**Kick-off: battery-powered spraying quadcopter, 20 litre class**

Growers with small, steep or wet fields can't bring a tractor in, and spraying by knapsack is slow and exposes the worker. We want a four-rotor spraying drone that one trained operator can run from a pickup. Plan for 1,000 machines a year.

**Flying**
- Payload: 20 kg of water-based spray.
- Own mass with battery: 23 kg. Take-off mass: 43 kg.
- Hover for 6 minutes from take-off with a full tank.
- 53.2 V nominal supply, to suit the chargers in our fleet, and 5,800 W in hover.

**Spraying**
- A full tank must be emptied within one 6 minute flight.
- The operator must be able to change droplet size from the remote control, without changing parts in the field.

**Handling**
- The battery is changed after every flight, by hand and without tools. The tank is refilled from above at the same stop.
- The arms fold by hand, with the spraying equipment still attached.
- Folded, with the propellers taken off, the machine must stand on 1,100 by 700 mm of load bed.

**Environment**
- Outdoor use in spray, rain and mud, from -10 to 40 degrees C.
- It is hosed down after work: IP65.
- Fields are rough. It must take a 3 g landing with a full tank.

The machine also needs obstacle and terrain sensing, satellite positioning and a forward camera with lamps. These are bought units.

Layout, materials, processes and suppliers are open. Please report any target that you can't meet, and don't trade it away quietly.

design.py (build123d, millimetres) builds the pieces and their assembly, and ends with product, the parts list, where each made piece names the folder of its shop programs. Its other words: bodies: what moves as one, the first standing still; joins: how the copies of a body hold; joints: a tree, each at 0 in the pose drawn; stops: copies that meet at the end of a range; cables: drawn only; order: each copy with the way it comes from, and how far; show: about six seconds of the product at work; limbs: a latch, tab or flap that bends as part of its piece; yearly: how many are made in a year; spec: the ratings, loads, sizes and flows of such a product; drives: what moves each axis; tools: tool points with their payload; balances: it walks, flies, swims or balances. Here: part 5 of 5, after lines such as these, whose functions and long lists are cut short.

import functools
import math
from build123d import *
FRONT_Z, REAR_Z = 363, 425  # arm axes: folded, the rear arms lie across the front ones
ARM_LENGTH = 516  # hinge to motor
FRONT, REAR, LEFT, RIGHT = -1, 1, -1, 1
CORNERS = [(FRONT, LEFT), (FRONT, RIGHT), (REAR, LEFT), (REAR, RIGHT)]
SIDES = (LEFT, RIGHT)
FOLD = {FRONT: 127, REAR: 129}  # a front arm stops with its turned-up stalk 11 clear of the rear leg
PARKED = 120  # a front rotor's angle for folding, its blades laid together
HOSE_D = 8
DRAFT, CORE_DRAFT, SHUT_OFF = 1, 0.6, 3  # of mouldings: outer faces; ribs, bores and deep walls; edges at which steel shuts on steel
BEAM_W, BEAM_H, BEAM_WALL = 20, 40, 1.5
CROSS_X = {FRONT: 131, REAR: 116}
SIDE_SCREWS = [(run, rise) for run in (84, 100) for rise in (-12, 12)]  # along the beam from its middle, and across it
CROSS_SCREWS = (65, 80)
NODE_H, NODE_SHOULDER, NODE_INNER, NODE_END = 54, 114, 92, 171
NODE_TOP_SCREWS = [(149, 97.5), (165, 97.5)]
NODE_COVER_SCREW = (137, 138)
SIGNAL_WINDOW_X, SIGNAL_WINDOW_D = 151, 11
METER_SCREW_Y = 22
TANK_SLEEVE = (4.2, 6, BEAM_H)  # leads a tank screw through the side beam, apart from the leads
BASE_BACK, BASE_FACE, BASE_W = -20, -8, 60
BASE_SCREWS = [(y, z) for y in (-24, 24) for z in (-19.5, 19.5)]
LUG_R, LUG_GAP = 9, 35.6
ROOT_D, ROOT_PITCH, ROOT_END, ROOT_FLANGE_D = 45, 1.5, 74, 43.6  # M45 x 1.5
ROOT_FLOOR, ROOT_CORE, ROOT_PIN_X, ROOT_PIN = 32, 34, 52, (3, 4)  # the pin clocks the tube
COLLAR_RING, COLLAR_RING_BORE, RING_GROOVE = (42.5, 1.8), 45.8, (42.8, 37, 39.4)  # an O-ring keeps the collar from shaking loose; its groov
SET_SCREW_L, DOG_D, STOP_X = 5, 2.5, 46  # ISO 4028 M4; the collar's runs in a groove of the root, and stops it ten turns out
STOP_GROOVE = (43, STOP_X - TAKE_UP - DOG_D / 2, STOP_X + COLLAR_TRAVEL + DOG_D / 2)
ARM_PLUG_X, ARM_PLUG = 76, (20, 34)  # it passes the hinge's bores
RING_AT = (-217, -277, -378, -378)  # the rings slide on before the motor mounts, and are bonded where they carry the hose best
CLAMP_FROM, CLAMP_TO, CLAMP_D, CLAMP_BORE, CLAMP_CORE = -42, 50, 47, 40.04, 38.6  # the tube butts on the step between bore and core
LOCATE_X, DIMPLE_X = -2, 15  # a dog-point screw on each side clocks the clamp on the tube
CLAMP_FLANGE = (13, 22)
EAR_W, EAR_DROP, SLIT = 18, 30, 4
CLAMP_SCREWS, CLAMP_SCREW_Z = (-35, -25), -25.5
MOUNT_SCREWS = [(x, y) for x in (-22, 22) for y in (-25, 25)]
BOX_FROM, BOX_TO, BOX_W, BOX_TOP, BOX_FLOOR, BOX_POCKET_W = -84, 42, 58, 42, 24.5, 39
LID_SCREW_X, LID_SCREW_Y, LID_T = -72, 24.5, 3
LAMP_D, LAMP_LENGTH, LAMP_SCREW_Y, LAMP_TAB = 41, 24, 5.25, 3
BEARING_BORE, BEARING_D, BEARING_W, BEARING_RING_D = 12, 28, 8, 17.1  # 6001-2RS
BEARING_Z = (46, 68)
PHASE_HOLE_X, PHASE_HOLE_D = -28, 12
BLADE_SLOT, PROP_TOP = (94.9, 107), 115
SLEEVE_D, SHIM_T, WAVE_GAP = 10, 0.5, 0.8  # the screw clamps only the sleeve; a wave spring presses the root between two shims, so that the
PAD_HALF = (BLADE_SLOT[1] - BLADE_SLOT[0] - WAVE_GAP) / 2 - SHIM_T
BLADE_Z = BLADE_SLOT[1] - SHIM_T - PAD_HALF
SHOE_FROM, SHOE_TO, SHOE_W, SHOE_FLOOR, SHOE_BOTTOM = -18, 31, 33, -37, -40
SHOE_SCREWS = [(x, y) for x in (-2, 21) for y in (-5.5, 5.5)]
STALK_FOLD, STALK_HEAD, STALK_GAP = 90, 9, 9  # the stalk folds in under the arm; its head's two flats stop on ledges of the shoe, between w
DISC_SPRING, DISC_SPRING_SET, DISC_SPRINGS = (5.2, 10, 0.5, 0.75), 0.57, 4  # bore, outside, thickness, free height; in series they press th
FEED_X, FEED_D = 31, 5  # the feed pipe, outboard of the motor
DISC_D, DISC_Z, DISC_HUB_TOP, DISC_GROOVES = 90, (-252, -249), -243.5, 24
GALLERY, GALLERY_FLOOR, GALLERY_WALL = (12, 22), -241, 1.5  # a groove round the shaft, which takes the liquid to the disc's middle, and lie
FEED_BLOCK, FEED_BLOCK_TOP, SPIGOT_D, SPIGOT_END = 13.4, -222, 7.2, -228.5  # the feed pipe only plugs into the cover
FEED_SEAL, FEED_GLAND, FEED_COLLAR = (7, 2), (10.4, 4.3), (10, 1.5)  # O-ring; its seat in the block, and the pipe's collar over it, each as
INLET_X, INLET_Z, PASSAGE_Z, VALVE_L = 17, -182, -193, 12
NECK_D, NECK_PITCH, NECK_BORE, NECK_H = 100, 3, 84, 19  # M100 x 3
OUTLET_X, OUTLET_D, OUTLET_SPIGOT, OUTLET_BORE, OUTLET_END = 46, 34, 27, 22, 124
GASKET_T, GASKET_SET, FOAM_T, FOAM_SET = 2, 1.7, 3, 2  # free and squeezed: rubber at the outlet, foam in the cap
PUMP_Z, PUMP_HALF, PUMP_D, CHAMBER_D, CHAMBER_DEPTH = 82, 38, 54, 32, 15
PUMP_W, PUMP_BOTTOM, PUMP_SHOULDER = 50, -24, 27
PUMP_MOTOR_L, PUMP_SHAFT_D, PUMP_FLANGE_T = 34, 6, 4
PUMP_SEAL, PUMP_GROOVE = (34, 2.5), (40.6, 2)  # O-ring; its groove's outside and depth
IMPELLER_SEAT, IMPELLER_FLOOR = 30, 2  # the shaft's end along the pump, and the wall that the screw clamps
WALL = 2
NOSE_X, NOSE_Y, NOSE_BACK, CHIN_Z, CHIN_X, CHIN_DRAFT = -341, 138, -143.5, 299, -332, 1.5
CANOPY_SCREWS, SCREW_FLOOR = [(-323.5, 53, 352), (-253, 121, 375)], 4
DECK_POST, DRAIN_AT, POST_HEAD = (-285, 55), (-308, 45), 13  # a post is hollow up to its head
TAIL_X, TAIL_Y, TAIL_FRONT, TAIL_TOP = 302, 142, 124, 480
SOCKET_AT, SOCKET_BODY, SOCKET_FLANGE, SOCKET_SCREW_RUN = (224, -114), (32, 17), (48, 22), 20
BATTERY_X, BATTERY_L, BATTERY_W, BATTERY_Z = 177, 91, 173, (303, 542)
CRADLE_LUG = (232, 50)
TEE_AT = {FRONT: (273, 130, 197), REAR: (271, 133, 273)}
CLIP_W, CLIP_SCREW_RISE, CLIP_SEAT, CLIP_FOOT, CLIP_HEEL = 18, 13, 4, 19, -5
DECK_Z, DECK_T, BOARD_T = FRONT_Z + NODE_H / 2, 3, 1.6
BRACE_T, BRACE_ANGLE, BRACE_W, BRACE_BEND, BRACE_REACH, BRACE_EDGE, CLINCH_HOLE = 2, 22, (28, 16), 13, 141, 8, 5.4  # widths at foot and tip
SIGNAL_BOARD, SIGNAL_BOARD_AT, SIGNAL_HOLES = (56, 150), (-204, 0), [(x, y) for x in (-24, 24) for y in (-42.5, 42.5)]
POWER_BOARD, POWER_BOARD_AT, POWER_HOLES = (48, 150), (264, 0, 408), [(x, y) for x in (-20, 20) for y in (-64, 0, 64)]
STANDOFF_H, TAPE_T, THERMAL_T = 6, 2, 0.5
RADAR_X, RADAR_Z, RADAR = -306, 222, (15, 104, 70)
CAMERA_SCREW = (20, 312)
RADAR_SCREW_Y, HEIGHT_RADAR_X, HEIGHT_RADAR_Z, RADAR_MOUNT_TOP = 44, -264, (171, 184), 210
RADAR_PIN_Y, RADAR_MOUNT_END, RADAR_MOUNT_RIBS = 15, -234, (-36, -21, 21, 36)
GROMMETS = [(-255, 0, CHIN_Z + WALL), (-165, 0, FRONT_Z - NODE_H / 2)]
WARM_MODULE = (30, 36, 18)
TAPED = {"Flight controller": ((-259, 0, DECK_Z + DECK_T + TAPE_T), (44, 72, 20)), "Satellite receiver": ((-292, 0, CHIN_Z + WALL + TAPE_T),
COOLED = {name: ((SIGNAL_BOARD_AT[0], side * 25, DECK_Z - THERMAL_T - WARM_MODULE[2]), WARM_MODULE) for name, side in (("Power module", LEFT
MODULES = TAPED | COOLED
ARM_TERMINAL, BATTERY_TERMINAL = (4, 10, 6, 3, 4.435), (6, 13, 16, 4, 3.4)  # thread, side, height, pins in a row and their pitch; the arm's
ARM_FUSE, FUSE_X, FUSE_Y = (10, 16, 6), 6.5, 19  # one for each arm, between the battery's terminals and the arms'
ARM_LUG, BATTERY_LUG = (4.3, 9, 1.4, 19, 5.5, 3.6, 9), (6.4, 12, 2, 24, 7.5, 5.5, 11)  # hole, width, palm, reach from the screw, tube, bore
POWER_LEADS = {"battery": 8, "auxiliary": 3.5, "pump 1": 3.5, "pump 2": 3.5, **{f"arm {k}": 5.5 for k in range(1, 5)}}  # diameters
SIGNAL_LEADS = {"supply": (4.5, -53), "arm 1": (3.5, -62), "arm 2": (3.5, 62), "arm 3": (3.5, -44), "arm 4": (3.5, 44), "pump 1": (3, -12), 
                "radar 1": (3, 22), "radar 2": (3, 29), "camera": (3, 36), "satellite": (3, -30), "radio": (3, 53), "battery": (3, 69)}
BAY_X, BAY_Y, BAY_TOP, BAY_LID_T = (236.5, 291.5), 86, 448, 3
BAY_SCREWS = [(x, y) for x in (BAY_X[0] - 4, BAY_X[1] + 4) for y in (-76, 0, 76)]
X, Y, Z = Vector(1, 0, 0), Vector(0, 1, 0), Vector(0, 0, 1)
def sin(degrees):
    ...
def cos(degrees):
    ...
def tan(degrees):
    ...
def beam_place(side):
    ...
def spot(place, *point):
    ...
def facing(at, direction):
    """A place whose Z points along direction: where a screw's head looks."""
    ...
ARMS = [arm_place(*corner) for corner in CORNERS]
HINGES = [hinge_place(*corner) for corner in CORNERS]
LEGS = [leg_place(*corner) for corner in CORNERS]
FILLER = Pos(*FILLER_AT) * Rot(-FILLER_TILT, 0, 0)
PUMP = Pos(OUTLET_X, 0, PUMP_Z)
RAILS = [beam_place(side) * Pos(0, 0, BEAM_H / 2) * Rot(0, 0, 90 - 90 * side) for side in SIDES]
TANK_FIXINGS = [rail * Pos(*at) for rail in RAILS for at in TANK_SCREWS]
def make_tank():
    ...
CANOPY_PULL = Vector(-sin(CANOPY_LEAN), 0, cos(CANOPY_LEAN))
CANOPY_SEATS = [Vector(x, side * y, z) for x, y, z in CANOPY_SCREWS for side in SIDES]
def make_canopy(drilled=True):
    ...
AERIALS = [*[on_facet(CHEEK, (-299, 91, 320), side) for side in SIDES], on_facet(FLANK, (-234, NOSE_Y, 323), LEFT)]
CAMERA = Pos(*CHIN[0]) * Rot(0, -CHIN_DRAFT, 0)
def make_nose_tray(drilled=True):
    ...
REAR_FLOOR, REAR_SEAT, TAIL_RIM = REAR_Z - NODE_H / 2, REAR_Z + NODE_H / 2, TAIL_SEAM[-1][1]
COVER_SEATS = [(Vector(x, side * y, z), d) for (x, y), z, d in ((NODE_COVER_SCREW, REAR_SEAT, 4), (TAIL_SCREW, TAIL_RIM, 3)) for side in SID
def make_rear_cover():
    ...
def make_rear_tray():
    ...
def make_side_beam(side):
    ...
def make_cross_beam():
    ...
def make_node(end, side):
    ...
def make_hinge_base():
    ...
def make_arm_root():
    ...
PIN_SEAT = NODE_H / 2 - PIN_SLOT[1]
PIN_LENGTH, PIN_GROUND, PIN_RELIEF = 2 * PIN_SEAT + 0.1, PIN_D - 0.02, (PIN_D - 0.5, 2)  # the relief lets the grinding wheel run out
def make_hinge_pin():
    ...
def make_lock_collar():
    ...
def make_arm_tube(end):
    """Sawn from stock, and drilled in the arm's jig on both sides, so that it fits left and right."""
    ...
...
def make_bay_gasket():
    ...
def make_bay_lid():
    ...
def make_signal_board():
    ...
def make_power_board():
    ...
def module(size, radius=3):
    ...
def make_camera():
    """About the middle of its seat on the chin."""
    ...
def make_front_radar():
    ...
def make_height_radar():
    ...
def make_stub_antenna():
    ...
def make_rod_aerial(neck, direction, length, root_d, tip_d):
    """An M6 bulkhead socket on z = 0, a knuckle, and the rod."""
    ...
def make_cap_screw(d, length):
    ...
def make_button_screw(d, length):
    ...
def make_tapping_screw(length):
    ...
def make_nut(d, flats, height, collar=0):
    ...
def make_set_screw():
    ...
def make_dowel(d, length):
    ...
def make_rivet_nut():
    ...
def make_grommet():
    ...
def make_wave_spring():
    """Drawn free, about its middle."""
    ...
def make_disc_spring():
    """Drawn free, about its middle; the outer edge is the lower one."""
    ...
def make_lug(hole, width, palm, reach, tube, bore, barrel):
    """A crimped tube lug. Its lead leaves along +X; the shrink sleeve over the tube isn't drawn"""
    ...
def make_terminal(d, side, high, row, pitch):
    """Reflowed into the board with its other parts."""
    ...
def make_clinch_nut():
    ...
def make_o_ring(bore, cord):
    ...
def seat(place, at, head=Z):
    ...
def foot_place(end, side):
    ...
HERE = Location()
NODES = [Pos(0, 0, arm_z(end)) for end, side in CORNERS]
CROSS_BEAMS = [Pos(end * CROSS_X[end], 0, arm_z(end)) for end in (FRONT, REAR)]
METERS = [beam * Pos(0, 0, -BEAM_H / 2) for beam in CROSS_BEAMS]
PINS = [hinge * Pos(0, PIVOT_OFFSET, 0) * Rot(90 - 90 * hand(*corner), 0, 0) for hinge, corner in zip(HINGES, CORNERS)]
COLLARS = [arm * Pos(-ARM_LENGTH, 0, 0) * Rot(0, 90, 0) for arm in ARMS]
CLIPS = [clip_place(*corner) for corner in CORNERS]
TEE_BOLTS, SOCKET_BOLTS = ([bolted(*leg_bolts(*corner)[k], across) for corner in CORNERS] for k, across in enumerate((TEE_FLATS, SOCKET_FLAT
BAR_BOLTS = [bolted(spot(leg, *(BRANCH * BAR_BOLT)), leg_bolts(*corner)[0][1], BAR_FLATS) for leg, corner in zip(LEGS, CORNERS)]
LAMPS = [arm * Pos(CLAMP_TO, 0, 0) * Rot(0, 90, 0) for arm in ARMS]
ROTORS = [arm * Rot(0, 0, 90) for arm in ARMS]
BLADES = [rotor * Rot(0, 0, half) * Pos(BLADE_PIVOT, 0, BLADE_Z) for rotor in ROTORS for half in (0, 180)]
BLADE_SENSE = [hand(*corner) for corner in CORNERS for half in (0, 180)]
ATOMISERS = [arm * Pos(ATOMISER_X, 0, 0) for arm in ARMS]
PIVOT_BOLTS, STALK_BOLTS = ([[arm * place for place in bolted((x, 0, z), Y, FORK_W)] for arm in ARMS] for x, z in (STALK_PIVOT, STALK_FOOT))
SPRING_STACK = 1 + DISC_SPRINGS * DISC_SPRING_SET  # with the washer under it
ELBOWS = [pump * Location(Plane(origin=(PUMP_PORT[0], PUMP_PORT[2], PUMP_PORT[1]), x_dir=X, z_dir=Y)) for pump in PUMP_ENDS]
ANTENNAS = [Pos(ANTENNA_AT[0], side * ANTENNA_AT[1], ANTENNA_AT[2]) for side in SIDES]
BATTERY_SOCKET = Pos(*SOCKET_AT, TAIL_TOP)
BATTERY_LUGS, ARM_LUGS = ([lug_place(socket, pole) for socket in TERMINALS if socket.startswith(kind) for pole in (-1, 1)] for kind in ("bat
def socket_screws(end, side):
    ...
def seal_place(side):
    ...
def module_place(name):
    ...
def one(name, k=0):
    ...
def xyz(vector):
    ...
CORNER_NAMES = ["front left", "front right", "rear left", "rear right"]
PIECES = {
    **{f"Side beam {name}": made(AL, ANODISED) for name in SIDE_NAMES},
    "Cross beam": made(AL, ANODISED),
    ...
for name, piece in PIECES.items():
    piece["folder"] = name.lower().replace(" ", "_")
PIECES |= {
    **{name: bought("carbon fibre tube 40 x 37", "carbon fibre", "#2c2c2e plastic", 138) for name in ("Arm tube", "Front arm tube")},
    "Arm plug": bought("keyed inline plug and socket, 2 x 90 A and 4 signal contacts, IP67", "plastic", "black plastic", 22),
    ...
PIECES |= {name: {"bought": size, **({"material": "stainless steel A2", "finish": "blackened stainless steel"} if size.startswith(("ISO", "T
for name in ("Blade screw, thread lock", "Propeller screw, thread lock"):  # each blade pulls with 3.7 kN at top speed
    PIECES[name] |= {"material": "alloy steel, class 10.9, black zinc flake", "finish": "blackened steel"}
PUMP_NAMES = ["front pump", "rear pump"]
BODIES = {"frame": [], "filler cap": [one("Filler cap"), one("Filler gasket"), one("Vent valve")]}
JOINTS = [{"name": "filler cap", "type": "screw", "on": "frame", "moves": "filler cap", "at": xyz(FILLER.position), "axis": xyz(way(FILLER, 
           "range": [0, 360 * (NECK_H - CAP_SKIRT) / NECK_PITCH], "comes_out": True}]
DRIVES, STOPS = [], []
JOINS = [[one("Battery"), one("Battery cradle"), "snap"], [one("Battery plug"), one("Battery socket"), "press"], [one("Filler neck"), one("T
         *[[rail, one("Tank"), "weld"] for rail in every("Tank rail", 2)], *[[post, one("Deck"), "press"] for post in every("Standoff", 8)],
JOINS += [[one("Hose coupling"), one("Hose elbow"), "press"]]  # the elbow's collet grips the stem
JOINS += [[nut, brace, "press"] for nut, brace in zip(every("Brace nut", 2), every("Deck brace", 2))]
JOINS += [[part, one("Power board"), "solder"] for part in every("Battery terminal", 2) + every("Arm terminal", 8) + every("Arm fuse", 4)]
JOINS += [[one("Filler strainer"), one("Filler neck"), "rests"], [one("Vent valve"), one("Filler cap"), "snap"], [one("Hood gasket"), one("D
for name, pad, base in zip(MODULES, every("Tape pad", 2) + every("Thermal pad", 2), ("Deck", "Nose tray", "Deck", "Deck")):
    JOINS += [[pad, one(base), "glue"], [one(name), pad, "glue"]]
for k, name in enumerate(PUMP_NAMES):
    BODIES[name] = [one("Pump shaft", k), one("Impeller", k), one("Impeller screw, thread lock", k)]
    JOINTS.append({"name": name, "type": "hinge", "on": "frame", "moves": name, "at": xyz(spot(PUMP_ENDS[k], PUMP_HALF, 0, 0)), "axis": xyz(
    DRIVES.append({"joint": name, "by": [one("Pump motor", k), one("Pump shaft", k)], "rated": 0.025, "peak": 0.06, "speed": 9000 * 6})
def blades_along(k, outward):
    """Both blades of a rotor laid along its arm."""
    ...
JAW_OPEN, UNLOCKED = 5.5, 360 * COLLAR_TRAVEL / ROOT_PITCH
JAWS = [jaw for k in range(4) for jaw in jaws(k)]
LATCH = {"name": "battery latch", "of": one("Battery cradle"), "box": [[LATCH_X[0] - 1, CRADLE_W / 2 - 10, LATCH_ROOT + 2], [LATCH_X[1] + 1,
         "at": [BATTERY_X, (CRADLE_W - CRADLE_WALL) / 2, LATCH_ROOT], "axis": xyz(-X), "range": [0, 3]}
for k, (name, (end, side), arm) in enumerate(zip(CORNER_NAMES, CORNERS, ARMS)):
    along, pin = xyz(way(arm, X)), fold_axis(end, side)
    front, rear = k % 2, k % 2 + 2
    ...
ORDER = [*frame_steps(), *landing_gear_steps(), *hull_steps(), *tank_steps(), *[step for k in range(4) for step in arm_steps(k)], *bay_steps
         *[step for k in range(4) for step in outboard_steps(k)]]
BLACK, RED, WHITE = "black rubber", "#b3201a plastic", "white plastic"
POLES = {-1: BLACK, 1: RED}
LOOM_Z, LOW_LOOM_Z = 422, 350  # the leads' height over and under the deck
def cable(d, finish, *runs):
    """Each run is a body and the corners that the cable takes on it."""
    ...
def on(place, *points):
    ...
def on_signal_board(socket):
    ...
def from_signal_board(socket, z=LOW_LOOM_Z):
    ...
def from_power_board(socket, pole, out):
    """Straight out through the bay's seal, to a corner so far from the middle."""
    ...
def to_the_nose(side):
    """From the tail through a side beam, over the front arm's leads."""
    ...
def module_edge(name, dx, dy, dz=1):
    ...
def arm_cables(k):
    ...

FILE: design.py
def body_cables():
    x, y = SOCKET_AT
    for pole, finish in POLES.items():
        at, plug = Vector(181.5 + 3 * pole, 3 * pole - 71.5, BATTERY_Z[1] - 1.5), Vector(x + 4 * pole, y, TAIL_TOP + 33)
        yield cable(8, BLACK, ("frame", at, (at.X + 6, at.Y - 6, 567), (plug.X, plug.Y, 548), plug))
        yield cable(POWER_LEADS["battery"], finish, ("frame", *from_power_board("battery", pole, 103 + 2 * pole), (x + 7 * pole, y, 441 + pole), (x + 7 * pole, y, TAIL_TOP - 16)))
    yield cable(3, BLACK, ("frame", (x, y + 6, TAIL_TOP - 16), (x, y + 6, 445), (233, -90, 445), (233, -84, 462), (232, 100, 461), (220, 131.5, 474), *to_the_nose(RIGHT),
                           *from_signal_board("battery", FRONT_Z)[::-1]))
    supply = module_edge("Power module", 0.3, -1, 0.5)
    yield cable(POWER_LEADS["auxiliary"], BLACK, ("frame", *from_power_board("auxiliary", 0, 92), (246, -131.5, 452), (216, -131.5, 474), *to_the_nose(LEFT),
                                                  (-SIGNAL_WINDOW_X + 3, -72, FRONT_Z), (supply.X, -72, supply.Z), supply))
    for socket, at in (("supply", module_edge("Power module", 0, -0.6, 0)), ("satellite", module_edge("Satellite receiver", -0.4, 0)), ("radio", module_edge("Radio modem", 0.5, 0.7, 0))):
        yield cable(SIGNAL_LEADS[socket][0], BLACK, ("frame", *from_signal_board(socket), (at.X, at.Y, LOW_LOOM_Z), at))
    at, start = module_edge("Flight controller", 0.4, 0), on_signal_board("controller")
    yield cable(3, BLACK, ("frame", start, (start.X, 0, 434), (at.X, 0, 434), at))
    yield cable(3, BLACK, ("frame", *from_signal_board("camera"), (-320, 0, LOW_LOOM_Z), (-320, 0, CAMERA_SCREW[1]), (CHIN_X, 0, CAMERA_SCREW[1])))
    (nose_x, _, _), (floor_x, _, _) = GROMMETS
    yield cable(3, BLACK, ("frame", *from_signal_board("radar 1"), (nose_x - 2, 0, LOW_LOOM_Z), (nose_x - 2, 0, 275), (RADAR_X + 8, 0, 275), (RADAR_X + 8, 0, RADAR_Z + RADAR[2] / 2)))
    yield cable(3, BLACK, ("frame", *from_signal_board("radar 2"), (nose_x + 2, 0, LOW_LOOM_Z), (nose_x + 2, 0, 270), (-218, 0, 230), (-218, 0, 177), (HEIGHT_RADAR_X + 33, 0, 177)))
    tail = PUMP_HALF + PUMP_MOTOR_L
    for socket, dx, y, onward in (("pump 1", 2.5, -2.5, [(-162, -2.5, PUMP_Z), spot(PUMP_ENDS[0], tail, 2.5, 0)]), ("meter 1", -2.5, -2.5, [(floor_x - 2.5, -2.5, 300), (-136, -18, 300), spot(METERS[0], -5, -18, -23)]),
                                  ("pump 2", 2.5, 2.5, [(-162, 2.5, 110), (-40, 62, 116), *on(PUMP, (tail + 14, 62, 30), (tail + 14, 0, 0), (tail, 0, 0))]),
                                  ("meter 2", -2.5, 2.5, [(-158, 2.5, 114), (-40, 66, 120), (CROSS_X[REAR], 66, 120), (CROSS_X[REAR], 18, 340), spot(METERS[1], 0, 18, -23)])):
        yield cable(3, BLACK, ("frame", *from_signal_board(socket, 378), (floor_x + dx, y, 348), (floor_x + dx, y, 325), *onward))
    for socket, side, onward in (("pump 1", LEFT, [(CROSS_X[REAR] + 10, -62, 114), *on(PUMP, (-tail - 16, -62, 32), (-tail - 16, -8, 6), (-tail, -8, 6))]),
                                 ("pump 2", RIGHT, on(PUMP, (tail + 22, -8, 70), (tail + 22, -8, 0), (tail, -8, 0)))):
        down = [(232, side * 90, 424), (232, side * 90, 385), (232, side * 60, 290), (CROSS_X[REAR] + 10, side * 20, 265)]  # beside the leg, and behind the cradle
        yield cable(POWER_LEADS[socket], BLACK, ("frame", *from_power_board(socket, 0, 99), *down, *onward))
    for place, side in zip(ANTENNAS, SIDES):
        at = module_edge("Satellite receiver", 0.4, side * 0.7)
        yield cable(2, BLACK, ("frame", *on(place, (0, 0, -10), (0, 0, -28)), (-180, side * 114, 397), (-215, side * 106, 380), (at.X, at.Y + side * 12, 360), (at.X, at.Y, 335), at))
    for n, place in enumerate(AERIALS):
        at = module_edge("Radio modem", -0.7 + 0.25 * n, 0.5, 0)
        yield cable(2, BLACK, ("frame", *on(place, (0, 0, -8), (0, 0, -15)), spot(place, 0, 0, -15) + Z * 22, (-268, 0.55 * place.position.Y, 343), (at.X, at.Y, 343), at))
    (aft, inboard), inlets = ([spot(LEGS[0], *(UNION_AT + along * (reach + run))) for run in (-14, 14)] for along, reach in zip(UNION_LEGS, UNION_REACH)), [spot(meter, 0, 0, 14 - METER_IN) for meter in METERS]
    front, rear = ([spot(elbow, x, 0, ELBOW_H) for x in run] for elbow, run in zip(ELBOWS, ((COUPLING_END - 14, COUPLING_END + 14), (5, 55))))
    yield cable(HOSE_D, WHITE, ("frame", *front, *aft[::-1]))
    yield cable(HOSE_D, WHITE, ("frame", *inboard, (-205, -40, 215), inlets[0] - Z * 50, inlets[0]))
    yield cable(HOSE_D, WHITE, ("frame", *rear, (CROSS_X[REAR], 0, 230), inlets[1] - Z * 60, inlets[1]))


CABLES = [*[lead for k in range(4) for lead in arm_cables(k)], *body_cables()]

if __name__ == "__main__":
    cross_beam, hinge_base, hinge_pin, arm_root, collar = make_cross_beam(), make_hinge_base(), make_hinge_pin(), make_arm_root(), make_lock_collar()
    front_tube, tube, front_clip, arm_plug = make_arm_tube(FRONT), make_arm_tube(REAR), make_arm_clip(FRONT), make_arm_plug()
    hose_ring, clip, foot, tee, tube_clamp, box = make_hose_ring(), make_arm_clip(REAR), make_foot(), make_leg_tee(), make_tube_clamp(), make_controller_box()
    controller, lid, lamp_cover, lamp, hub, stator = make_motor_controller(), make_controller_lid(), make_lamp_cover(), make_lamp(), make_motor_hub(), make_stator()
    rotor_cap, magnets, shaft, spacer, circlip, sleeve = make_rotor_cap(), make_magnet_ring(), make_motor_shaft(), make_bearing_spacer(), make_circlip(), make_blade_sleeve()
    blade_clamp, clamp_plate, clockwise, anticlockwise = make_blade_clamp(), make_clamp_plate(), make_blade(1), make_blade(-1)
    shoe, stalk, atomiser_cap, disc_cover, disc = make_stalk_shoe(), make_stalk(), make_atomiser_cap(), make_disc_cover(), make_disc()
    atomiser_motor, atomiser_shaft, drip_valve, elbow, meter = make_atomiser_motor(), make_atomiser_shaft(), make_drip_valve(), make_push_in_elbow(), make_flow_meter()
    tank_rail, pump_motor, pump_shaft, impeller, pump_seal = make_tank_rail(), make_pump_motor(), make_pump_shaft(), make_impeller(), make_o_ring(*PUMP_SEAL)
    passage_plug, feed_seal, gallery_gasket, disc_spring, pivot_nut = make_passage_plug(), make_o_ring(*FEED_SEAL), make_gallery_gasket(), make_disc_spring(), make_nut(5, 8, 4.7, 1.5)
    stub_antenna, rod_aerial, grommet, tape = make_stub_antenna(), make_rod_aerial(17, (0, -cos(27), sin(27)), 120, 9, 7), make_grommet(), module((28, 30, TAPE_T))
    lead_bush, collar_ring, thermal_pad = make_lead_bush(), make_o_ring(*COLLAR_RING), module((28, 30, THERMAL_T))
    brace, clinch_nut, arm_fuse = make_deck_brace(), make_clinch_nut(), module(ARM_FUSE, 1)
    arm_terminal, battery_terminal, arm_lug, battery_lug = make_terminal(*ARM_TERMINAL), make_terminal(*BATTERY_TERMINAL), make_lug(*ARM_LUG), make_lug(*BATTERY_LUG)
    outer_ring, inner_ring = ring(BEARING_RING_D + 0.1, BEARING_D, BEARING_W), ring(BEARING_BORE, BEARING_RING_D, BEARING_W)
    nylon_washer, washer, large_washer, standoff, tank_nut = ring(8.4, 16, 1.6), ring(5.3, 10, 1), ring(5.3, 15, 1), ring(3, 4.2, STANDOFF_H), make_tank_nut()
    shim, wave_spring, tank_sleeve, root_pin = ring(10.2, 26, SHIM_T), make_wave_spring(), ring(*TANK_SLEEVE), make_dowel(*ROOT_PIN)
    lock_nut, thin_nut, rivet_nut, set_screw = make_nut(4, 7, 3.2, 1.8), make_nut(6, 10, 3), make_rivet_nut(), make_set_screw()
    button = {size: make_button_screw(*size) for size in ((3, 6), (3, 8), (3, 10), (4, 6), (4, 10), (4, 12), (5, 10), (5, 25), (5, 40), (6, 10))}
    cap = {size: make_cap_screw(*size) for size in ((3, 30), (4, 8), (4, 14), (4, 20), (4, 30), (4, 35), (4, 40), (4, 45), (5, 12), (5, 16))}
    short_tapping, long_tapping = make_tapping_screw(9.5), make_tapping_screw(13)
    assembly = Compound(children=[
        beam_place(LEFT) * make_side_beam(LEFT),  # Side beam left-1
        beam_place(RIGHT) * make_side_beam(RIGHT),  # Side beam right-1
        *[place * cross_beam for place in CROSS_BEAMS],  # Cross beam
        NODES[0] * make_node(FRONT, LEFT),  # Node front left-1
        NODES[1] * make_node(FRONT, RIGHT),  # Node front right-1
        NODES[2] * make_node(REAR, LEFT),  # Node rear left-1
        NODES[3] * make_node(REAR, RIGHT),  # Node rear right-1
        *[seat(CROSS_BEAMS[e], (0, side * y, up * BEAM_H / 2), Z * up) * button[4, 10] for e, up in ((0, 1), (1, 1), (1, -1)) for side in SIDES for y in CROSS_SCREWS],  # Cross beam screw, thread lock
        *[place * brace for place in BRACES],  # Deck brace
        *[seat(place, (BRACE_REACH, 0, BRACE_RISE), -Z) * clinch_nut for place in BRACES],  # Brace nut
        *[seat(place, (0, y - BRACE_Y, 0), -Z) * button[4, 12] for place in BRACES for y in CROSS_SCREWS],  # Brace screw, thread lock
        *[seat(beam_place(side), (end * run, side * BEAM_W / 2, rise), Y * side) * button[4, 10] for side in SIDES for end in (FRONT, REAR) for run, rise in SIDE_SCREWS],  # Side beam screw, thread lock
        *[hinge * hinge_base for hinge in HINGES],  # Hinge base
        *[seat(hinge, (BASE_FACE - 5.5, y, z), X) * cap[5, 16] for hinge in HINGES for y, z in BASE_SCREWS],  # Hinge screw, thread lock
        *[pin * Pos(0, 0, PIN_SEAT) * hinge_pin for pin in PINS],  # Hinge pin
        *[seat(pin, (0, 0, up * LUG_GAP / 2), Z * -up) * nylon_washer for pin in PINS for up in (-1, 1)],  # Hinge washer
        *[seat(pin, (0, 0, PIN_SEAT - PIN_LENGTH), -Z) * washer for pin in PINS],  # Pin washer
        *[seat(pin, (0, 0, PIN_SEAT - PIN_LENGTH - 1), -Z) * button[5, 10] for pin in PINS],  # Pin screw, thread lock
        *[place * front_clip for place in CLIPS[:2]],  # Front arm clip
        *[place * clip for place in CLIPS[2:]],  # Arm clip
        *[seat(place, (0, 0, up * CLIP_SCREW_RISE), Y) * rivet_nut for place in CLIPS for up in (-1, 1)],  # Rivet nut
        *[seat(place, (0, CLIP_SEAT, up * CLIP_SCREW_RISE), Y) * cap[4, 14] for place in CLIPS for up in (-1, 1)],  # Clip screw, thread lock
        HERE * make_skid(LEFT),  # Skid left-1
        HERE * make_skid(RIGHT),  # Skid right-1
        *[foot_place(*corner) * foot for corner in CORNERS],  # Foot
        NODES[0] * make_leg_socket(FRONT, LEFT),  # Leg socket front left-1
        NODES[1] * make_leg_socket(FRONT, RIGHT),  # Leg socket front right-1
        NODES[2] * make_leg_socket(REAR, LEFT),  # Leg socket rear left-1
        NODES[3] * make_leg_socket(REAR, RIGHT),  # Leg socket rear right-1
        *[place * cap[5, 12] for corner in CORNERS for place in socket_screws(*corner)],  # Socket screw, thread lock
        *[bolt * cap[4, 35] for bolt, nut in SOCKET_BOLTS],  # Socket bolt
        *[nut * lock_nut for bolt, nut in SOCKET_BOLTS],  # Socket nut
        LEGS[0] * make_hose_union(),  # Hose union-1
        *[leg * tee for leg in LEGS],  # Leg tee
        TEE_BOLTS[0][0] * Pos(0, 0, UNION_TAB) * cap[4, 40],  # Union bolt-1
        *[bolt * cap[4, 35] for bolt, nut in TEE_BOLTS[1:]],  # Tee bolt
        *[nut * lock_nut for bolt, nut in TEE_BOLTS],  # Tee nut
        bar_place(FRONT) * make_crossbar(FRONT),  # Front crossbar-1
        bar_place(REAR) * make_crossbar(REAR),  # Rear crossbar-1
        *[bolt * cap[4, 30] for bolt, nut in BAR_BOLTS],  # Bar bolt
        *[nut * lock_nut for bolt, nut in BAR_BOLTS],  # Bar nut
        HERE * make_radar_mount(),  # Radar mount-1
        *[Pos(-TEE_AT[FRONT][0], side * RADAR_PIN_Y, RADAR_MOUNT_TOP) * short_tapping for side in SIDES],  # Radar mount screw
        HERE * make_front_radar(),  # Front radar-1
        *[facing((RADAR_BACK + 3, y, z), X) * button[3, 8] for y, z in RADAR_SCREWS],  # Front radar screw, thread lock
        HERE * make_height_radar(),  # Height radar-1
        *[Pos(x, y, HEIGHT_RADAR_Z[1] + 3.4 - (x - RADAR_BACK - 3) * tan(CORE_DRAFT)) * button[3, 8] for x, y in HEIGHT_RADAR_SCREWS],  # Height radar screw, thread lock
        HERE * make_tank(),  # Tank-1
        *[place * tank_rail for place in RAILS],  # Tank rail
        *[place * tank_nut for place in TANK_FIXINGS],  # Tank nut
        *[place * Pos(0, 0, -BEAM_H) * tank_sleeve for place in TANK_FIXINGS],  # Tank sleeve
        *[seat(place, (0, 0, -BEAM_H), -Z) * cap[4, 45] for place in TANK_FIXINGS],  # Tank screw, thread lock
        FILLER * make_filler_neck(),  # Filler neck-1
        FILLER * Pos(0, 0, NECK_H - 3) * make_filler_strainer(),  # Filler strainer-1
        FILLER * Pos(0, 0, CAP_ROOF - FOAM_T) * make_filler_gasket(),  # Filler gasket-1
        FILLER * make_filler_cap(),  # Filler cap-1
        FILLER * Pos(*CAP_VENT) * make_vent_valve(),  # Vent valve-1
        Pos(OUTLET_X, 0, 0) * make_tank_outlet(),  # Tank outlet-1
        PUMP * make_ring_nut(),  # Ring nut-1
        PUMP * Pos(0, 0, PUMP_TOP) * make_outlet_gasket(),  # Outlet gasket-1
        PUMP * make_outlet_strainer(),  # Outlet strainer-1
        PUMP * make_pump_housing(),  # Pump housing-1
        seat(PUMP, (0, 0, PUMP_BOTTOM), -Z) * make_drain_plug(),  # Drain plug-1
        *[pump * pump_motor for pump in PUMP_ENDS],  # Pump motor
        *[pump * pump_shaft for pump in PUMP_ENDS],  # Pump shaft
        *[pump * impeller for pump in PUMP_ENDS],  # Impeller
        *[seat(pump, (IMPELLER_SEAT - IMPELLER_FLOOR, 0, 0), -X) * button[3, 8] for pump in PUMP_ENDS],  # Impeller screw, thread lock
        *[seat(pump, (PUMP_HALF - PUMP_GROOVE[1] / 2, 0, 0), X) * pump_seal for pump in PUMP_ENDS],  # Pump seal
        *[seat(pump, (PUMP_HALF + PUMP_FLANGE_T, y, z), X) * long_tapping for pump in PUMP_ENDS for y, z in PUMP_SCREWS],  # Pump screw
        *[place * elbow for place in ELBOWS],  # Hose elbow
        ELBOWS[0] * make_hose_coupling(),  # Hose coupling-1
        *[place * meter for place in METERS],  # Flow meter
        *[seat(place, (0, side * METER_SCREW_Y, BEAM_WALL)) * cap[4, 8] for place in METERS for side in SIDES],  # Meter screw, thread lock
        HERE * make_nose_tray(),  # Nose tray-1
        HERE * make_rear_tray(),  # Rear tray-1
        *[seat(node, (end * NODE_COVER_SCREW[0], side * NODE_COVER_SCREW[1], -NODE_H / 2 - WALL), -Z) * button[4, 10] for node, (end, side) in zip(NODES, CORNERS)],  # Tray screw, thread lock
        *[facing((CRADLE_LUG[0], side * CRADLE_LUG[1], REAR_FLOOR - WALL), -Z) * short_tapping for side in SIDES],  # Rear tray screw
        HERE * make_canopy(),  # Canopy-1
        *[facing(at + CANOPY_PULL * SCREW_FLOOR, CANOPY_PULL) * long_tapping for at in CANOPY_SEATS],  # Canopy screw
        HERE * make_rear_cover(),  # Rear cover-1
        *[Pos(at + Z * SCREW_FLOOR) * button[4, 12] for at, d in COVER_SEATS[:2]],  # Rear cover screw, nylon patch
        *[Pos(at + Z * SCREW_FLOOR) * long_tapping for at, d in COVER_SEATS[2:]],  # Tail screw
        Pos(BATTERY_X, 0, 0) * make_battery_cradle(),  # Battery cradle-1
        *[Pos(x, side * y, REAR_SEAT + CRADLE_FLANGE_T) * button[4, 12] for x, y in NODE_TOP_SCREWS for side in SIDES],  # Cradle screw, thread lock
        Pos(BATTERY_X, 0, 0) * make_battery(),  # Battery-1
        BATTERY_SOCKET * make_battery_socket(),  # Battery socket-1
        *[seat(BATTERY_SOCKET, (end * SOCKET_SCREW_RUN, 0, 3)) * long_tapping for end in (FRONT, REAR)],  # Battery socket screw
        BATTERY_SOCKET * make_battery_plug(),  # Battery plug-1
        BATTERY_SOCKET * make_plug_boot(),  # Plug boot-1
        Pos(*POWER_BOARD_AT) * make_power_board(),  # Power board-1
        *[Pos(*POWER_BOARD_AT) * Pos(x, y, BOARD_T) * short_tapping for x, y in POWER_HOLES],  # Power board screw
        *[place * Pos(0, 0, -BATTERY_TERMINAL[2]) * battery_terminal for place in BATTERY_LUGS],  # Battery terminal
        *[place * battery_lug for place in BATTERY_LUGS],  # Battery lug
        *[place * Pos(0, 0, BATTERY_LUG[2]) * button[6, 10] for place in BATTERY_LUGS],  # Battery lug screw, nylon patch
        *[place * Pos(0, 0, -ARM_TERMINAL[2]) * arm_terminal for place in ARM_LUGS],  # Arm terminal
        *[Pos(*POWER_BOARD_AT) * Pos(x, y, BOARD_T) * arm_fuse for x in (-FUSE_X, FUSE_X) for y in (-FUSE_Y, FUSE_Y)],  # Arm fuse
        *[place * arm_lug for place in ARM_LUGS],  # Arm lug
        *[place * Pos(0, 0, ARM_LUG[2]) * button[4, 6] for place in ARM_LUGS],  # Arm lug screw, nylon patch
        seal_place(LEFT) * make_bay_seal(LEFT),  # Bay seal left-1
        seal_place(RIGHT) * make_bay_seal(RIGHT),  # Bay seal right-1
        Pos(0, 0, BAY_TOP + FOAM_SET - FOAM_T) * make_bay_gasket(),  # Bay gasket-1
        Pos(0, 0, BAY_TOP + FOAM_SET) * make_bay_lid(),  # Bay lid-1
        *[Pos(x, y, BAY_TOP + FOAM_SET + BAY_LID_T) * short_tapping for x, y in BAY_SCREWS],  # Bay screw
        Pos(0, 0, DECK_Z) * make_deck(),  # Deck-1
        *[Pos(x, y, DECK_Z + DECK_T) * button[4, 10] for x, y in DECK_SCREWS + BRACE_TIPS],  # Deck screw, thread lock
        *[Pos(DECK_POST[0], side * DECK_POST[1], DECK_Z + DECK_T) * short_tapping for side in SIDES],  # Deck post screw
        *[Pos(x, y, DECK_Z) * standoff for x, y in SIGNAL_POSTS + HOOD_POSTS],  # Standoff
        Pos(0, 0, DECK_Z + DECK_T) * make_hood_gasket(),  # Hood gasket-1
        HERE * make_hood(),  # Hood-1
        *[Pos(x, y, SIGNAL_BOARD_Z + 3) * button[3, 8] for x, y in HOOD_POSTS],  # Hood screw, nylon patch
        Pos(*SIGNAL_BOARD_AT, SIGNAL_BOARD_Z) * make_signal_board(),  # Signal board-1
        *[Pos(x, y, SIGNAL_BOARD_Z + BOARD_T) * button[3, 6] for x, y in SIGNAL_POSTS],  # Signal board screw, nylon patch
        *[module_place(name) * Pos(0, 0, -TAPE_T) * tape for name in TAPED],  # Tape pad
        *[module_place(name) * Pos(0, 0, WARM_MODULE[2]) * thermal_pad for name in COOLED],  # Thermal pad
        module_place("Flight controller") * module(MODULES["Flight controller"][1]),  # Flight controller-1
        module_place("Satellite receiver") * module(MODULES["Satellite receiver"][1]),  # Satellite receiver-1
        module_place("Power module") * module(MODULES["Power module"][1], 1),  # Power module-1
        module_place("Radio modem") * module(MODULES["Radio modem"][1]),  # Radio modem-1
        *[Pos(*at) * grommet for at in GROMMETS],  # Grommet
        CAMERA * make_camera(),  # Camera-1
        *[seat(CAMERA, (WALL, side * CAMERA_SCREW[0], 0), X) * button[3, 8] for side in SIDES],  # Camera screw, thread lock
        *[place * stub_antenna for place in ANTENNAS],  # Stub antenna
        *[seat(place, (0, 0, -4), -Z) * thin_nut for place in ANTENNAS],  # Antenna nut, thread lock
        *[place * rod_aerial for place in AERIALS[:2]],  # Rod aerial
        AERIALS[2] * make_rod_aerial(24, (0, -1, -0.1), 90, 9, 8),  # Link aerial-1
        *[seat(place, (0, 0, -WALL), -Z) * thin_nut for place in AERIALS],  # Aerial nut, thread lock
        *[hinge * arm_root for hinge in HINGES],  # Arm root
        *[seat(hinge, (sum(RING_GROOVE[1:]) / 2, 0, 0), X) * collar_ring for hinge in HINGES],  # Collar ring
        *[place * collar for place in COLLARS],  # Lock collar
        *[seat(place, (STOP_GROOVE[0] / 2 + 0.1 + SET_SCREW_L, 0, STOP_X), X) * set_screw for place in COLLARS],  # Stop screw, thread lock
        *[arm * front_tube for arm in ARMS[:2]],  # Front arm tube
        *[arm * tube for arm in ARMS[2:]],  # Arm tube
        *[seat(hinge, (ROOT_PIN_X, ROOT_D / 2 - 1.1, 0), -Y) * root_pin for hinge in HINGES],  # Root pin
        *[arm * Pos(ARM_PLUG_X - ARM_LENGTH, 0, 0) * arm_plug for arm in ARMS],  # Arm plug
        *[arm * Pos(x, 0, 0) * hose_ring for arm, x in zip(ARMS, RING_AT)],  # Hose ring
        *[arm * tube_clamp for arm in ARMS],  # Tube clamp
        *[seat(arm, (x, EAR_W / 2, CLAMP_SCREW_Z), Y) * cap[4, 20] for arm in ARMS for x in CLAMP_SCREWS],  # Clamp screw, thread lock
        *[seat(arm, (LOCATE_X, side * (CLAMP_D / 2 + 0.4), 0), Y * side) * set_screw for arm in ARMS for side in SIDES],  # Locating screw, thread lock
        *[arm * box for arm in ARMS],  # Controller box
        *[arm * controller for arm in ARMS],  # Motor controller
        *[arm * lid for arm in ARMS],  # Controller lid
        *[seat(arm, (LID_SCREW_X, side * LID_SCREW_Y, BOX_TOP + LID_T)) * button[3, 10] for arm in ARMS for side in SIDES],  # Lid screw, thread lock
        *[place * lamp_cover for place in LAMPS],  # Lamp cover
        *[place * lamp for place in LAMPS],  # Lamp
        *[seat(place, (-CLAMP_SCREW_Z, side * LAMP_SCREW_Y, LAMP_TAB)) * button[3, 8] for place in LAMPS for side in SIDES],  # Lamp screw, nylon patch
        *[arm * hub for arm in ARMS],  # Motor hub
        *[seat(arm, (x, y, CLAMP_FLANGE[0]), -Z) * cap[4, 35] for arm in ARMS for x, y in MOUNT_SCREWS],  # Motor screw, thread lock
        *[arm * Pos(PHASE_HOLE_X, 0, 0) * lead_bush for arm in ARMS],  # Lead bush
        *[arm * stator for arm in ARMS],  # Stator

        *[arm * Pos(0, 0, z) * outer_ring for arm in ARMS for z in BEARING_Z],  # Bearing outer ring
        *[arm * Pos(0, 0, z) * inner_ring for arm in ARMS for z in BEARING_Z],  # Bearing inner ring
        *[arm * Pos(0, 0, BEARING_Z[0] - CIRCLIP_T) * circlip for arm in ARMS],  # Circlip
        *[rotor * Pos(0, 0, BEARING_Z[0] + BEARING_W) * spacer for rotor in ROTORS],  # Bearing spacer
        *[rotor * shaft for rotor in ROTORS],  # Motor shaft
        *[seat(rotor, (0, 0, BEARING_Z[0]), -Z) * large_washer for rotor in ROTORS],  # Shaft washer
        *[seat(rotor, (0, 0, BEARING_Z[0] - 1), -Z) * button[5, 10] for rotor in ROTORS],  # Shaft screw, thread lock
        *[rotor * rotor_cap for rotor in ROTORS],  # Rotor cap
        *[rotor * magnets for rotor in ROTORS],  # Magnet ring
        *[rotor * blade_clamp for rotor in ROTORS],  # Blade clamp
        *[rotor * clamp_plate for rotor in ROTORS],  # Clamp plate
        *[seat(rotor, (x, y, PROP_HEAD_Z)) * cap[3, 30] for rotor in ROTORS for x, y in PROP_SCREWS],  # Propeller screw, thread lock
        *[place * clockwise for place, sense in zip(BLADES, BLADE_SENSE) if sense > 0],  # Blade clockwise
        *[place * anticlockwise for place, sense in zip(BLADES, BLADE_SENSE) if sense < 0],  # Blade anticlockwise
        *[place * Pos(0, 0, BLADE_SLOT[0] - BLADE_Z) * sleeve for place in BLADES],  # Blade sleeve
        *[place * Pos(0, 0, BLADE_SLOT[0] + WAVE_GAP / 2 - BLADE_Z) * wave_spring for place in BLADES],  # Blade spring
        *[seat(place, (0, 0, up * PAD_HALF), Z * up) * shim for place in BLADES for up in (-1, 1)],  # Blade washer
        *[seat(place, (0, 0, PIVOT_HEAD_Z - BLADE_Z), -Z) * button[5, 25] for place in BLADES],  # Blade screw, thread lock
        *[arm * shoe for arm in ARMS],  # Stalk shoe
        *[seat(arm, (x, y, SHOE_FLOOR), -Z) * button[4, 10] for arm in ARMS for x, y in SHOE_SCREWS],  # Shoe screw, thread lock
        *[arm * stalk for arm in ARMS],  # Stalk
        *[bolt * button[5, 40] for bolt, nut in PIVOT_BOLTS],  # Pivot bolt
        *[nut * Pos(0, 0, z) * washer for bolt, nut in PIVOT_BOLTS for z in (0, SPRING_STACK)],  # Pivot washer
        *[nut * Pos(0, 0, 1 + (n + 0.5) * DISC_SPRING_SET) * Rot(180 * n, 0, 0) * disc_spring for bolt, nut in PIVOT_BOLTS for n in range(DISC_SPRINGS)],  # Stalk spring
        *[nut * Pos(0, 0, SPRING_STACK + 1) * pivot_nut for bolt, nut in PIVOT_BOLTS],  # Pivot nut
        *[bolt * cap[4, 35] for bolt, nut in STALK_BOLTS],  # Stalk bolt
        *[nut * lock_nut for bolt, nut in STALK_BOLTS],  # Stalk nut
        *[arm * atomiser_cap for arm in ARMS],  # Atomiser cap
        *[arm * Pos(INLET_X, 0, INLET_Z) * drip_valve for arm in ARMS],  # Drip valve
        *[seat(arm, at, out) * passage_plug for arm in ARMS for at, out in PLUGS],  # Passage plug
        *[place * Pos(FEED_X, 0, (GLAND_FLOOR + FEED_BLOCK_TOP - FEED_COLLAR[1]) / 2) * feed_seal for place in ATOMISERS],  # Feed seal
        *[place * Pos(0, 0, GASKET_SEAT) * gallery_gasket for place in ATOMISERS],  # Gallery gasket
        *[place * atomiser_motor for place in ATOMISERS],  # Atomiser motor
        *[seat(arm, (x, y, CAP_SEAT)) * button[3, 8] for arm in ARMS for x, y in ATOMISER_SCREWS],  # Atomiser screw, thread lock
        *[place * disc_cover for place in ATOMISERS],  # Disc cover
        *[seat(place, (x, y, COVER_SEAT), -Z) * button[3, 8] for place in ATOMISERS for x, y in COVER_SCREWS],  # Disc cover screw, thread lock
        *[place * atomiser_shaft for place in ATOMISERS],  # Atomiser shaft
        *[place * disc for place in ATOMISERS],  # Atomiser disc
        *[seat(place, (0, 0, DISC_Z[0]), -Z) * button[3, 8] for place in ATOMISERS],  # Disc screw, thread lock
    ])

ROTORS_ON = {f"{name} rotor": 1800 for name in CORNER_NAMES}
SPRAYING = {**{joint: 2 * angle for joint, angle in ROTORS_ON.items()}, **{f"{name} disc": 3600 for name in CORNER_NAMES}, **{name: 2880 for name in PUMP_NAMES}}
STOWING = {**{f"{name} collar": UNLOCKED for name in CORNER_NAMES}, **{joint: angle for k in range(4) for joint, angle in blades_along(k, k < 2).items()},
           **{f"{name} rotor": SPRAYING[f"{name} rotor"] + PARKED for name in CORNER_NAMES[:2]}, **{f"{name} stalk": STALK_FOLD for name in CORNER_NAMES[:2]}, **{jaw["name"]: JAW_OPEN for jaw in JAWS}}
# The liquid runs on through the hoses and the flow meters, which are among the cables; only its ways through made pieces are listed
FLOWS = [*[{"of": "water", "bar": 1, "in": xyz(spot(FILLER, 0, 0, 5)), "out": xyz(spot(elbow, 0, 0, -4)), "bore": 4} for elbow in ELBOWS],
         {"of": "water", "bar": 1, "in": xyz(spot(ARMS[0], INLET_X, 0, INLET_Z - 2)), "out": xyz(spot(ATOMISERS[0], sum(GALLERY) / 4, 0, (GALLERY_FLOOR + GASKET_SEAT) / 2)), "bore": 4}]

product = {
    "name": "Agricultural spraying quadcopter drone",
    "yearly": 1000,
    "pieces": PIECES,
    "bodies": BODIES,
    "joins": JOINS,
    "joints": JOINTS,
    "stops": STOPS,
    "limbs": [*JAWS, LATCH],
    "drives": DRIVES,
    "tools": [{"on": one("Tank"), "at": [0, 0, 350], "payload_kg": 20}],
    "balances": True,
    # Electrics. Battery rail: 53.2 V from the battery (its own fuse and cut-off), 110 A in hover, 126 A when nearly flat; the flight controller allows 250 A for seconds, which lifts 1.8 times
    #   the take-off weight; all drives at their peak would take 330 A. Two 8 mm leads (16 mm2) and the anti-spark plug, which is the hard stop, feed the power board's M6 terminals.
    #   The battery's gauge reports voltage, current and heat by CAN, through the plug's data contacts and a 3 mm lead to the signal board: it serves the current limit, the warning and the landing.
    #   Rotor motors: a 120 A controller each, 27 A in hover, 75 A peak, by two 5.5 mm leads (6 mm2) from M4 terminals, behind a slow 100 A fuse on the power board; three phase leads; sensorless, no brake. Its command comes by the arm's 3.5 mm signal lead.
    #   Atomiser motors: own driver, 3.4 A, 6.8 A peak, by a 3 mm lead from a fused output of the arm's controller, which passes on the command. Arm lamps: 2 mm lead from the controller's 12 V output.
    #   Pumps: own driver, 0.6 A, 1.4 A peak, each by a 3.5 mm lead from its own 2 A fuse on the power board. The signal board gives them only their command, by a 3 mm lead.
    # 12 V rail: power module, 10 A, fed by the 3.5 mm auxiliary lead from a 5 A fuse. It serves only the avionics, 2.1 A; each radar, the camera and the radio has a fuse of its own on the signal board.
    # 5 V rail: regulator on the signal board, 2 A, behind a diode and a reservoir that bridge the blowing of such a fuse: flight controller, satellite receiver, and the flow meters by a resetting fuse.
    #   Antennas and aerials: 2 mm coaxial leads. The stop switch is on the remote control.
    # Each arm's leads part at the plug in its root. They cross the hinge in one braided sleeve, and end in lugs or keyed plugs; sleeves and these plugs aren't drawn
    "cables": CABLES,
    "order": ORDER,
    "show": [{"move": ROTORS_ON, "seconds": 1}, {"move": SPRAYING, "seconds": 1.5, "steady": True}, {"move": STOWING, "seconds": 0.8},
             *[{"move": {f"{name} fold": FOLD[end] for name in names}, "seconds": 1.3} for end, names in ((FRONT, CORNER_NAMES[:2]), (REAR, CORNER_NAMES[2:]))],
             {"move": {jaw["name"]: 0 for jaw in JAWS}, "seconds": 0.2}],
    "spec": {"grams": 23000, "volts": 53.2, "watts": 5800, "ip": 65, "run_hours": 0.1, "celsius": [-10, 40], "use": "outdoor, wet", "flows": FLOWS}}
